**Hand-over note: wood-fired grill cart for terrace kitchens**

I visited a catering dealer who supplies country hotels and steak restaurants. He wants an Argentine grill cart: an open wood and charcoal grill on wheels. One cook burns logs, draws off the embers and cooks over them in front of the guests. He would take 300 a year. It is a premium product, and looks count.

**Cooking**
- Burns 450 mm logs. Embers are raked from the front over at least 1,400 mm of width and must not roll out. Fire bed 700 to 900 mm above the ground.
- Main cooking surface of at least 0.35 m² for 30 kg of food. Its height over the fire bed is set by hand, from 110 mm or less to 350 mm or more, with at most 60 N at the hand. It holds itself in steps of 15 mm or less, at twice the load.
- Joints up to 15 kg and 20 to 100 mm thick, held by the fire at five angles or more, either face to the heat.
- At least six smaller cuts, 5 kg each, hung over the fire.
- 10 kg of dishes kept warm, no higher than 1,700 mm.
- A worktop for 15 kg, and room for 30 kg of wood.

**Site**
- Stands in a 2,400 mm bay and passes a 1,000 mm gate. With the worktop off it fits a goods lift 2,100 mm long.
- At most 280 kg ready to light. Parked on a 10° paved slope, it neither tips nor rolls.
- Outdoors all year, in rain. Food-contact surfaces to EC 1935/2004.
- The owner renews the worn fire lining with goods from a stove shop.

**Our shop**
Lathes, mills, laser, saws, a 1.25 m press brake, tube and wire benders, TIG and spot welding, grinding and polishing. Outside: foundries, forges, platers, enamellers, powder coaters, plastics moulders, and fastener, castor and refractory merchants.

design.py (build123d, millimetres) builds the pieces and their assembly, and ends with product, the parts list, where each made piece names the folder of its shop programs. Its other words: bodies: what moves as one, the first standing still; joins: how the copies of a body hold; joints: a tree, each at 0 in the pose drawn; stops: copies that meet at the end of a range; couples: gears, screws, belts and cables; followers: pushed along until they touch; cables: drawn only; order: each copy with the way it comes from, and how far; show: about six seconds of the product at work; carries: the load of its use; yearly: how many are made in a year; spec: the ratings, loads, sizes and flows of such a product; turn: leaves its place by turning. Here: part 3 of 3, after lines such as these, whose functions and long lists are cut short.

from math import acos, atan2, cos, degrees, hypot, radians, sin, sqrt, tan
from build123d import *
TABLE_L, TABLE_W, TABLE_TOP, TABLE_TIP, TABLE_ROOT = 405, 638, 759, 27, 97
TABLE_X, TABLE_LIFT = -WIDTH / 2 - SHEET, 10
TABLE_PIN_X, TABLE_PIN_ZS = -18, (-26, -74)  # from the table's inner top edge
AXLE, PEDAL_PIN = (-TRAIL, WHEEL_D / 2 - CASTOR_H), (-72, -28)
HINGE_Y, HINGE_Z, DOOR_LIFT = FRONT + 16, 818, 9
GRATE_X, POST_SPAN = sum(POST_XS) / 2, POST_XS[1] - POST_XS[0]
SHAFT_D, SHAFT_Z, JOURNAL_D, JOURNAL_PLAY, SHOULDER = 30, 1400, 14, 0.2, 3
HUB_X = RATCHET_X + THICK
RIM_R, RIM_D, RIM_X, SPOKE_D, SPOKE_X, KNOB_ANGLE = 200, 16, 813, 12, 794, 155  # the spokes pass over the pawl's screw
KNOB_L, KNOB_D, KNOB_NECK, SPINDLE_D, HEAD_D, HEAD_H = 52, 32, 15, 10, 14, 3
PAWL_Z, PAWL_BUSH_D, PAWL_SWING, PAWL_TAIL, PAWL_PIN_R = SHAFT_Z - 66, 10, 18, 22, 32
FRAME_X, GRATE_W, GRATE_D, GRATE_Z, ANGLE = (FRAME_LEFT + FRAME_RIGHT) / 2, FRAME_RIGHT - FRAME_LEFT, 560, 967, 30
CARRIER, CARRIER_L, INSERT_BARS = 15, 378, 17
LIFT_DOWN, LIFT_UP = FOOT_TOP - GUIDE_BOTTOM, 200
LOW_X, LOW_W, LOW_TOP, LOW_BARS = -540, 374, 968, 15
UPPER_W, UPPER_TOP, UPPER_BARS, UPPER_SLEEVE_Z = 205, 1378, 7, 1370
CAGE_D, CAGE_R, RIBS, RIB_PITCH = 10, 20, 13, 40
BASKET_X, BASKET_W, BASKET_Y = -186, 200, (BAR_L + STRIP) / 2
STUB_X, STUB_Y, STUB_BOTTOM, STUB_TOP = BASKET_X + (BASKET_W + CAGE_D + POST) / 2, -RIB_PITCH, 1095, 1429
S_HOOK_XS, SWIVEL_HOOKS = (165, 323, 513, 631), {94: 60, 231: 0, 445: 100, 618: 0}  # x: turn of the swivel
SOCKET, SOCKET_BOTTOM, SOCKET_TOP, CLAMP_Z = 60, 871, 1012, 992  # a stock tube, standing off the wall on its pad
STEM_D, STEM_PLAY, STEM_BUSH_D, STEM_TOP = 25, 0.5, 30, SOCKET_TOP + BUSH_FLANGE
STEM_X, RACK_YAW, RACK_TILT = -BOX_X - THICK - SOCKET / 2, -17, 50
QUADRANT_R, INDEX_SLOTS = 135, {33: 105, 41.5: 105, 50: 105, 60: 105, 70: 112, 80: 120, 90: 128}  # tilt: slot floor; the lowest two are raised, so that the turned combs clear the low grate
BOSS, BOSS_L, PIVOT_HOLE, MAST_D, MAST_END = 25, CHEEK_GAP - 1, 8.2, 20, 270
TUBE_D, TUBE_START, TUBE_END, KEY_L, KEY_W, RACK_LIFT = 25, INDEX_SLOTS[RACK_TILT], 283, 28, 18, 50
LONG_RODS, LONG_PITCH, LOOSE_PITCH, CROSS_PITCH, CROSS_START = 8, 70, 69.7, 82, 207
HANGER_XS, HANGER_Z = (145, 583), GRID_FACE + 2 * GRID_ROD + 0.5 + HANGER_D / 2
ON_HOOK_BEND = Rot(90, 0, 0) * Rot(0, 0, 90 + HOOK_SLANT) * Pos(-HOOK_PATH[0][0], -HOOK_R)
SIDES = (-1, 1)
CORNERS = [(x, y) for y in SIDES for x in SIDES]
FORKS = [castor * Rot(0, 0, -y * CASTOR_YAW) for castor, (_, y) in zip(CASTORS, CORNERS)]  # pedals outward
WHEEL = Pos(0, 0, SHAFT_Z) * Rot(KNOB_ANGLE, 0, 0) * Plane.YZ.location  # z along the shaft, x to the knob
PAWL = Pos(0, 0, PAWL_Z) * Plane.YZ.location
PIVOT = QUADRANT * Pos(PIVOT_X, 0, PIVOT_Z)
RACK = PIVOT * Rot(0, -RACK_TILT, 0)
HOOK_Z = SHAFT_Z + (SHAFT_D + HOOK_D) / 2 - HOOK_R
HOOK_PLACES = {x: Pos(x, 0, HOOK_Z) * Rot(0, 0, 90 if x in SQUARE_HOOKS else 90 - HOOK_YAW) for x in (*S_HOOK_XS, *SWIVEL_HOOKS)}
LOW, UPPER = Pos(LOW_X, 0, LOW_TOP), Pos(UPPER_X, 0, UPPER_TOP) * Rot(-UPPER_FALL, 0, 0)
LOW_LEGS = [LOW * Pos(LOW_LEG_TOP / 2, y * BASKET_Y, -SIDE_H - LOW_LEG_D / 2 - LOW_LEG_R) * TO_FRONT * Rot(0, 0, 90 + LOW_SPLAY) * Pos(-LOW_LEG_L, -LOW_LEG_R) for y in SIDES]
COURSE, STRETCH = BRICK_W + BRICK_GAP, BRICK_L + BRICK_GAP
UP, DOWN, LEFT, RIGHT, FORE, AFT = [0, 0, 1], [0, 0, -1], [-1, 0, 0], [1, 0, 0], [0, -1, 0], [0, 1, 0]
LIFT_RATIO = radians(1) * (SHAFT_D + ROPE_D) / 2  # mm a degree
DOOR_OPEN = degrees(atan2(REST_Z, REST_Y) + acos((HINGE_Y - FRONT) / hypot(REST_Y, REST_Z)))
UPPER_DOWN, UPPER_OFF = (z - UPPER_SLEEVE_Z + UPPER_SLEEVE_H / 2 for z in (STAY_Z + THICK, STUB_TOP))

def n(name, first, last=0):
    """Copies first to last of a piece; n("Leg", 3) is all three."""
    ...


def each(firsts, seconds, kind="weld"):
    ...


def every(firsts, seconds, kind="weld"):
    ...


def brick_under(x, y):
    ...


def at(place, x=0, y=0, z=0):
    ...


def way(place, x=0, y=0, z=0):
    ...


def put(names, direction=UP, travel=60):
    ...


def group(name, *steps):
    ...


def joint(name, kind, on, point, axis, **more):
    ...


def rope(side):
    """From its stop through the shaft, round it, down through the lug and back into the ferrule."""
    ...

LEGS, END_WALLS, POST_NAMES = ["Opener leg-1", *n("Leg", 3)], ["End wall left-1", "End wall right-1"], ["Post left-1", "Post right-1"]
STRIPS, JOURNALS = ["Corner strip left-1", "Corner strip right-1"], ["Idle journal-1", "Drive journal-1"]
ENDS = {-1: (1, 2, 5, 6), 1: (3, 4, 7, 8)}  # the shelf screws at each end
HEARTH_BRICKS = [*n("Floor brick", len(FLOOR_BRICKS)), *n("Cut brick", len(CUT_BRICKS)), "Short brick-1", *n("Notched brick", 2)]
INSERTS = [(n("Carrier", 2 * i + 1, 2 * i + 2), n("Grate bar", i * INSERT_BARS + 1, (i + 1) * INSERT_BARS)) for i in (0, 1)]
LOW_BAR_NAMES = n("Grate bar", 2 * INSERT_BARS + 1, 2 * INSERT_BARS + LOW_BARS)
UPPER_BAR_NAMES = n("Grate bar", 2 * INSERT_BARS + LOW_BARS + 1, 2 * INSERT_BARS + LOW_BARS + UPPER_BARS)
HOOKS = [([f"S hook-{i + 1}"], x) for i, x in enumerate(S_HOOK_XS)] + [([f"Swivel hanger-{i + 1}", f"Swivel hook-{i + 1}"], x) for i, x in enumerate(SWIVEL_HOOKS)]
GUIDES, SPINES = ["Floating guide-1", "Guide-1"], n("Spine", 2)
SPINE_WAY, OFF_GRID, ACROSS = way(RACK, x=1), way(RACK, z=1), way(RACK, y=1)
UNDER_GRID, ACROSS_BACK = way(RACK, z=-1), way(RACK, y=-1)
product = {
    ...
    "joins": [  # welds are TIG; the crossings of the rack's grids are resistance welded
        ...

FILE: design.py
        *every(["Knob rim half-1"], ["Rim half-1", "Spoke-1", "Knob spindle-1"]), *every(["Rim half-1"], n("Spoke", 2, 3)),
        *every(["Spring pin-1"], ["Hub-1", "Drive journal-1"], "press"), *every(["Pawl-1"], ["Pin-5", "Pawl handle-1"]),
        *every(n("Frame rail", 2), n("Frame end", 2)), *each(GUIDES, n("Frame end", 2)), *each(GUIDES, n("Rope lug", 2)),
        *[join for carriers, bars in INSERTS for join in every(carriers, bars) + each(carriers, n("Frame rail", 2), "rests")],
        *every(n("Low rail", 2), n("Grate side", 2) + LOW_BAR_NAMES), *each(n("Low leg", 2), n("Low rail", 2)),
        *every(n("Upper rail", 2), n("Grate side", 3, 4) + UPPER_BAR_NAMES), *every(["Grate side-4"], ["Upper sleeve-1", "Upper handle-1"]),
        *each(["Weld nut-1", "Clamp block-1"], ["Upper sleeve-1", "Socket-1"]), ["Sleeve heel-1", "Upper sleeve-1", "weld"],

        *every(n("Basket rod", 2), n("Basket hoop", 2)), *every(n("Basket rod", 3), n("Basket rib", RIBS)),
        *each(n("Basket hoop", 2), ["Basket front-1", "Basket back-1"]), *every(["Stub post-1"], ["Basket rod-2", "Basket rib-6", "Basket stay-1"]),
        *[[f"{hoop}-{(3 + y) // 2}", brick_under(middle + x * reach, y * BASKET_Y), "rests"] for x, y in CORNERS
          for hoop, middle, reach in (("Basket hoop", BASKET_X, BASKET_W / 2), ("Low leg", LOW_X, LOW_LEGS[0].position.X - LOW_X))],
        *each(n("Stem bush", 2), n("Socket plate", 2), "solder"),  # hard silver solder, by torch
        *every(["Socket-1"], [*n("Socket plate", 2), "Socket pad-1"]), ["Socket pad-1", "End wall left-1", "weld"], *every(["Stem block-1"], ["Stem-1", *n("Cheek", 2)]),
        *every(n("Tilt stop", 2), n("Cheek", 2)), ["Mast-1", "Pivot boss-1", "weld"], *every(["Rack tube-1"], SPINES + n("Index key", 2)),
        *every(SPINES + n("Grid rod", LONG_RODS), n("Grid bar", 2) + n("Cross rod", 5)), *every(["Grid bar-1"], n("Lower comb", 2)),
        *each(n("Upper comb", 2), ["Grid rod-1", f"Grid rod-{LONG_RODS}"]), *every(n("Upper comb", 2), ["Cross rod-5"]),
        *every(n("Grip leg", 2), ["Grid bar-2", "Spring grip-1"]),  # the coil is tacked at its ends
        *every(n("Loose rod", LONG_RODS), n("Cross rod", 6, 11) + n("Hanger rod", 2)),
    ],
    "joints": [
        joint("pawl", "hinge", "frame", at(PAWL, z=HUB_X), LEFT, range=[0, PAWL_SWING], holds_by="hand"),
        joint("shaft", "hinge", "frame", [GRATE_X, 0, SHAFT_Z], RIGHT, range=[LIFT_DOWN / LIFT_RATIO, LIFT_UP / LIFT_RATIO],
              holds_by=["Pawl-1", "Ratchet-1"]),  # it turns back only while the pawl is held off
        joint("grate", "slide", "frame", [FRAME_X, 0, GRATE_Z], UP, range=[LIFT_DOWN, LIFT_UP]),
        joint("knob", "hinge", "shaft", at(WHEEL, RIM_R, 0, RIM_X + KNOB_L / 2), RIGHT),
        joint("door", "turn-slide", "frame", [0, HINGE_Y, HINGE_Z - DOOR_LIFT], UP, about=RIGHT, range={"slide": [0, DOOR_LIFT], "turn": [0, DOOR_OPEN]},
              after={"door.slide": DOOR_LIFT}, holds_by=["Door-1", "Door pin-1"]),
        joint("table", "slide", "frame", [TABLE_X + TABLE_PIN_X, 0, TABLE_TOP], UP, range=[0, TABLE_LIFT / 2], lifts_off=True),  # the guided half of its lift; it is then drawn off to the left
        joint("upper clamp", "screw", "upper grate", [STUB_X, STUB_Y, UPPER_SLEEVE_Z], RIGHT, pitch=1, range=[0, 8 * 360], comes_out=True),
        joint("upper grate", "slide", "frame", [STUB_X, STUB_Y, UPPER_SLEEVE_Z], UP, range=[UPPER_DOWN, UPPER_OFF - 10], lifts_off=True,
              after={"upper clamp": 360}, holds_by=["Short eye screw-1", "Stub post-1"]),  # it is lifted off to wash, and for the turned rack's two lowest slots
        joint("stem clamp", "screw", "frame", [STEM_X, 0, CLAMP_Z], LEFT, pitch=1, range=[-3 * 360, 24 * 360], comes_out=True, after={"quadrant": -RACK_YAW}),
        joint("quadrant", "hinge", "frame", [STEM_X, 0, STEM_TOP], UP, after={"stem clamp": 360}, holds_by=["Long eye screw-1", "Stem-1"]),  # it also lifts out of its socket
        joint("mast", "hinge", "quadrant", at(PIVOT), ACROSS_BACK, range=[min(INDEX_SLOTS) - RACK_TILT, max(INDEX_SLOTS) - RACK_TILT],
              after={"upper clamp": 360, "upper grate": UPPER_DOWN, "rack.slide": RACK_LIFT}, holds_by=["Index key-1", "Cheek-1"]),
        joint("rack", "turn-slide", "mast", at(RACK, TUBE_START), SPINE_WAY, range={"slide": [0, MAST_END - TUBE_START - 10], "turn": [0, 360]}, comes_out=True,
              after={"upper clamp": 360, "upper grate": UPPER_DOWN, "mast": 10, "rack.slide": RACK_LIFT}, holds_by=["Index key-1", "Cheek-1"]),  # it is turned over at 60 degrees or more
        joint("loose grid", "slide", "rack", at(RACK, HANGER_XS[0], 0, HANGER_Z), SPINE_WAY, range=[0, 12], lifts_off=True),  # the guided part; it comes out, and goes in any of eight rows of notches
        *[joint(f"hook {i}", "hinge", "frame", [x, 0, SHAFT_Z], RIGHT, slack=True) for i, (_, x) in enumerate(HOOKS, 1)],  # they also slide and lift off
        *[joint(f"swivel {i}", "hinge", f"hook {len(S_HOOK_XS) + i}", [x, 0, HOOK_Z - 78], UP, slack=True) for i, x in enumerate(SWIVEL_HOOKS, 1)],
        *[joint(f"fork {i}", "hinge", "frame", at(fork), UP) for i, fork in enumerate(FORKS, 1)],
        *[joint(f"wheel {i}", "hinge", f"fork {i}", at(fork, AXLE[0], 0, AXLE[1]), way(fork, y=1)) for i, fork in enumerate(FORKS, 1)],
        *[joint(f"pedal {i}", "hinge", f"fork {i}", at(fork, PEDAL_PIN[0], 0, PEDAL_PIN[1]), way(fork, y=-1), range=[0, 10]) for i, fork in enumerate(FORKS, 1)],
    ],
    "couples": [{"follows": "grate", "drive": "shaft", "ratio": LIFT_RATIO, "drum": "Shaft tube-1", "cable": True}],  # both ropes wind on the shaft
    "followers": [{"joint": "pawl", "between": ["Pawl-1", "Ratchet-1"], "toward": -1}],
    "stops": [
        {"joint": "grate", "at": LIFT_DOWN, "between": ["Guide-1", "Post foot-2"]},
        {"joint": "grate", "at": LIFT_UP, "between": ["Guide-1", "Lift stop-2"]},
        {"joint": "table", "at": 0, "between": ["Table-1", "Pin-2"]},
        {"joint": "pawl", "at": PAWL_SWING, "between": ["Pin-5", "Post right-1"]},
        {"joint": "door.turn", "at": DOOR_OPEN, "between": ["Door-1", "Door rest-1"]},
        {"joint": "upper grate", "at": UPPER_DOWN, "between": ["Upper sleeve-1", "Basket stay-1"]},
        {"joint": "mast", "at": min(INDEX_SLOTS) - RACK_TILT, "between": ["Mast-1", "Tilt stop-1"]},
        {"joint": "mast", "at": max(INDEX_SLOTS) - RACK_TILT, "between": ["Mast-1", "Tilt stop-2"]},
    ],
    "cables": [rope(side) for side in SIDES],
    "order": [
        put(LEGS), put(n("Leg liner", 8), LEFT), put(n("Castor plate", 4), DOWN), put(n("Cross rail", 1, 2)), put("Cross rail-3", LEFT), put("Cross rail-4", RIGHT),
        put(n("Long rail", 2)), put(n("Cross rail", 5, 7)), put(n("Gusset", 4), DOWN, 110), put("Tool rack-1", RIGHT),
        group("front bracket", put("Table bracket-1"), put(n("Pin", 2), AFT)), group("rear bracket", put("Table bracket-2"), put(n("Pin", 3, 4), FORE)),
        put("@front bracket", LEFT), put("@rear bracket", LEFT),
        *[step for i in (1, 2) for step in (
            group(f"foot {i}", put(f"Post foot-{i}"), put(f"Foot plate-{2 * i - 1}", DOWN), put(f"Foot plate-{2 * i}")), put(f"@foot {i}", LEFT))],
        group("left wall", put(END_WALLS[0]), put(n("Clinch nut", 3), AFT, 10), put("Clinch nut-7", DOWN, 10)),
        group("right wall", put(END_WALLS[1]), put(n("Clinch nut", 4, 6), AFT, 10), put("Clinch nut-8", DOWN, 10)),
        *[group(f"bearing {i}", put(f"Socket plate-{i}"), put(f"Stem bush-{i}")) for i in (1, 2)],
        group("socket", put("Socket-1"), put("Clamp block-1"), put("@bearing 1", DOWN), put("@bearing 2"), put("Socket pad-1", RIGHT)),
        group("firebox", put("Floor-1"), put(n("Floor stud", 4)), put(["Sill-1", "Rear wall-1"]), put("Ember lip-1"), put(n("Door rest", 2)), put(n("Rest web", 2), FORE),
              put("@left wall", UP, 240), put("@right wall", UP, 240), put("@socket", LEFT)),
        put("@firebox"), put(n("Floor washer", 4), DOWN), put(n("Floor nut", 4), DOWN),
        *[put([f"Castor {part}-{i}" for part in ("top", "fork", "wheel", "pedal")], DOWN) for i in range(1, 5)],
        put(n("Castor nut", 16)[::2], LEFT), put(n("Castor nut", 16)[1::2], RIGHT), put(n("Castor screw", 16), UP, 25),
        group("shelf", put("Shelf-1"), *[put([f"Shelf nut-{i}" for i in ENDS[x]], [-x, 0, 0], 10) for x in SIDES], put("Shelf apron-1", FORE), put("Shelf apron-2", AFT),
              put(n("Shelf rib", 2), DOWN)),
        put("@shelf", UP, 200), put(n("Shelf washer", 9, 12), FORE), put(n("Shelf washer", 13, 16), AFT),
        *[put([f"Shelf {part}-{i}" for i in ENDS[x]], [x, 0, 0]) for part in ("washer", "screw") for x in SIDES],
        put("Bottle opener-1", FORE), put(n("Opener rivet", 4), FORE),

        {"put": ["Wall brick-22"], "path": [[0, -COURSE, 0], [-40, 0, 0], [0, 0, 240]]},
        {"put": ["Wall brick-14", *n("Wall brick", 20, 21), *n("Wall brick", 23, 24)], "path": [[-40, 0, 0], [0, 0, 240]]},
        {"put": ["Wall brick-1", *n("Wall brick", 15, 19)], "path": [[40, 0, 0], [0, 0, 240]]}, put(n("Wall brick", 2, 13), UP, 240), put(HEARTH_BRICKS, UP, 240),
        put("Rear retainer-1"), put(n("End retainer", 2)), put(n("Washer", 2)), put(n("Retainer bolt", 2)),

        group("shaft", put("Shaft tube-1"), put(JOURNALS[0], LEFT), put(JOURNALS[1], RIGHT)),
        group("left post", put(POST_NAMES[0]), put(["Lift stop-1", "Foot liner-1", "Cap liner-1"], AFT), put("Shaft bush-1", RIGHT)),
        group("right post", put(POST_NAMES[1]), put(["Lift stop-2", "Foot liner-2", "Cap liner-3"], AFT), put("Shaft bush-2", LEFT)),
        group("top", put("Top bar-1"), put(n("Cap liner", 4)[1::2], AFT), put("Warming rack-1")),
        group("handwheel", put("Hub-1"), put("Ratchet-1", LEFT), put(n("Spoke", 3), RIGHT), put("Rim half-1", RIGHT),
              put("Knob rim half-1", RIGHT), put("Knob-1", RIGHT), put("Knob spindle-1", RIGHT, 80)),
        group("pawl", put("Pawl-1"), put("Pin-5", LEFT), put("Pawl handle-1", RIGHT)),
        group("grate", put(n("Frame rail", 2)), put(n("Frame end", 2)), put(GUIDES), put(n("Rope lug", 2))),
        group("lift", put("@shaft"), put("@left post", LEFT), put("@right post", RIGHT, 80), put("@top"), put("Corner cap-1", LEFT, 80), put("Corner cap-2", RIGHT, 80),
              put(n("Post screw", 4), FORE), put(n("Lock nut", 4), AFT), put("@grate", DOWN, 400), put("Pawl screw-1", LEFT), put("Pawl bush-1", RIGHT),
              put("@pawl", RIGHT), put("Washer-3", RIGHT), put("Lock nut-7", RIGHT), put("@handwheel", RIGHT), put("Spring pin-1", way(WHEEL, y=1), 55)),
        put("@lift", UP, 240), put(n("Post screw", 5, 6), FORE), put(n("Lock nut", 5, 6), AFT),
        put(n("Rope stop", 2), AFT), put(n("Ferrule", 2), FORE),  # threaded on the ropes and swaged, with the grate level on the feet

        group("upper grate", put(n("Upper rail", 2)), put(n("Grate side", 3, 4) + UPPER_BAR_NAMES, way(UPPER, z=1)), put("Upper handle-1"),
              put("Upper sleeve-1", RIGHT), put("Sleeve heel-1", DOWN), put("Weld nut-1", RIGHT)),
        group("basket", put(n("Basket rib", RIBS)), put(n("Basket rod", 3)), put("Basket hoop-1", FORE), put("Basket hoop-2", AFT), put("Basket front-1", FORE),
              put("Basket back-1", AFT), put("Stub post-1", RIGHT), put("Basket stay-1", RIGHT)),
        {"put": ["@basket"], "path": [[0, 0, 30], [0, -680, 0]]},
        {"put": ["@upper grate"], "path": [[0, 0, UPPER_OFF + 3], [-30, 0, 0], [0, -620, 0]]}, put("Short eye screw-1", RIGHT, 25),
        group("left strip", put(STRIPS[0]), put(["Door pin-1", "Locating pin-1"], RIGHT)), group("right strip", put(STRIPS[1]), put(n("Door pin", 2, 3), LEFT)),
        group("door", put("Door-1"), put(n("Door rib", 2), AFT), put("Door handle-1", FORE), put(n("Handle screw", 2), AFT),
              put("@left strip", LEFT), put("Hinge washer-1", RIGHT, 20), put("Split pin-1", UP, 20), put("@right strip", RIGHT)),
        put("@door", FORE, 100), put(n("Strip screw", 6), FORE),
        *[step for i, (carriers, bars) in enumerate(INSERTS, 1) for step in (
            group(f"insert {i}", put(carriers), put(bars)), {"put": [f"@insert {i}"], "path": [[0, 0, 35], [0, -620, 0]]})],

        group("low grate", put(n("Low rail", 2)), put(n("Grate side", 2) + LOW_BAR_NAMES), put(n("Low leg", 2), DOWN)), put("@low grate", UP, 200),

        group("mast", put("Pivot boss-1"), put("Mast-1", SPINE_WAY)),
        group("quadrant", put("Stem-1"), put("Stem block-1"), put("Cheek-1", ACROSS_BACK), put(n("Tilt stop", 2), ACROSS), put("Cheek-2", ACROSS),
              put("@mast", SPINE_WAY, 160), put("Pivot screw-1", ACROSS_BACK), put("Pivot nut-1", ACROSS)),
        put("@quadrant", UP, 160), put("Long eye screw-1", LEFT),
        group("rack", put(n("Grid bar", 2)), put(SPINES + n("Grid rod", LONG_RODS), OFF_GRID), put(n("Cross rod", 5), OFF_GRID),
              put(n("Lower comb", 2) + n("Upper comb", 2), OFF_GRID, 160), put("Rack tube-1", UNDER_GRID), put(n("Index key", 2), UNDER_GRID),
              put("Grip leg-1", SPINE_WAY), put("Spring grip-1", ACROSS, 50), put("Grip leg-2", ACROSS)),
        put("@rack", SPINE_WAY, 180),
        group("loose grid", put(n("Loose rod", LONG_RODS)), put(n("Cross rod", 6, 11), UNDER_GRID), put(n("Hanger rod", 2), OFF_GRID)),
        {"put": ["@loose grid"], "path": [way(RACK, x=20), way(RACK, z=150)]},
        {"put": ["Table-1"], "path": [[0, 0, TABLE_LIFT + 0.2], [-80, 0, 0]]},
        *[{"put": names, "path": [way(HOOK_PLACES[x] * ON_HOOK_BEND, x=40), [0, -120, 0]]} for names, x in HOOKS],
    ],
    "show": [
        {"move": {"door.slide": DOOR_LIFT, "rack.slide": RACK_LIFT}, "seconds": 0.5},
        {"move": {"door.turn": DOOR_OPEN, "mast": 20}, "seconds": 0.8},
        {"move": {"shaft": 660, "rack.turn": 360}, "seconds": 2},
        {"move": {"pawl": PAWL_SWING, "rack.slide": INDEX_SLOTS[RACK_TILT + 20] - TUBE_START}, "seconds": 0.4},
        {"move": {"shaft": -360}, "seconds": 1.8},
        {"move": {"pawl": 0, "door.turn": 0}, "seconds": 0.8},
        {"move": {"door.slide": 0}, "seconds": 0.3},
    ],
    "carries": [
        {"on": n("Grate bar", 2 * INSERT_BARS), "newtons": 300}, {"on": ["Table-1"], "newtons": 150},
        {"on": ["Shelf-1"], "newtons": 300}, {"on": SPINES + n("Grid rod", LONG_RODS), "newtons": 150},
    ],
    "spec": {"size": [2100, None, 1630], "work": [{"drive": "shaft", "by": "hand", "out": "grate", "travel": LIFT_UP - LIFT_DOWN, "newtons": 300}]},
}
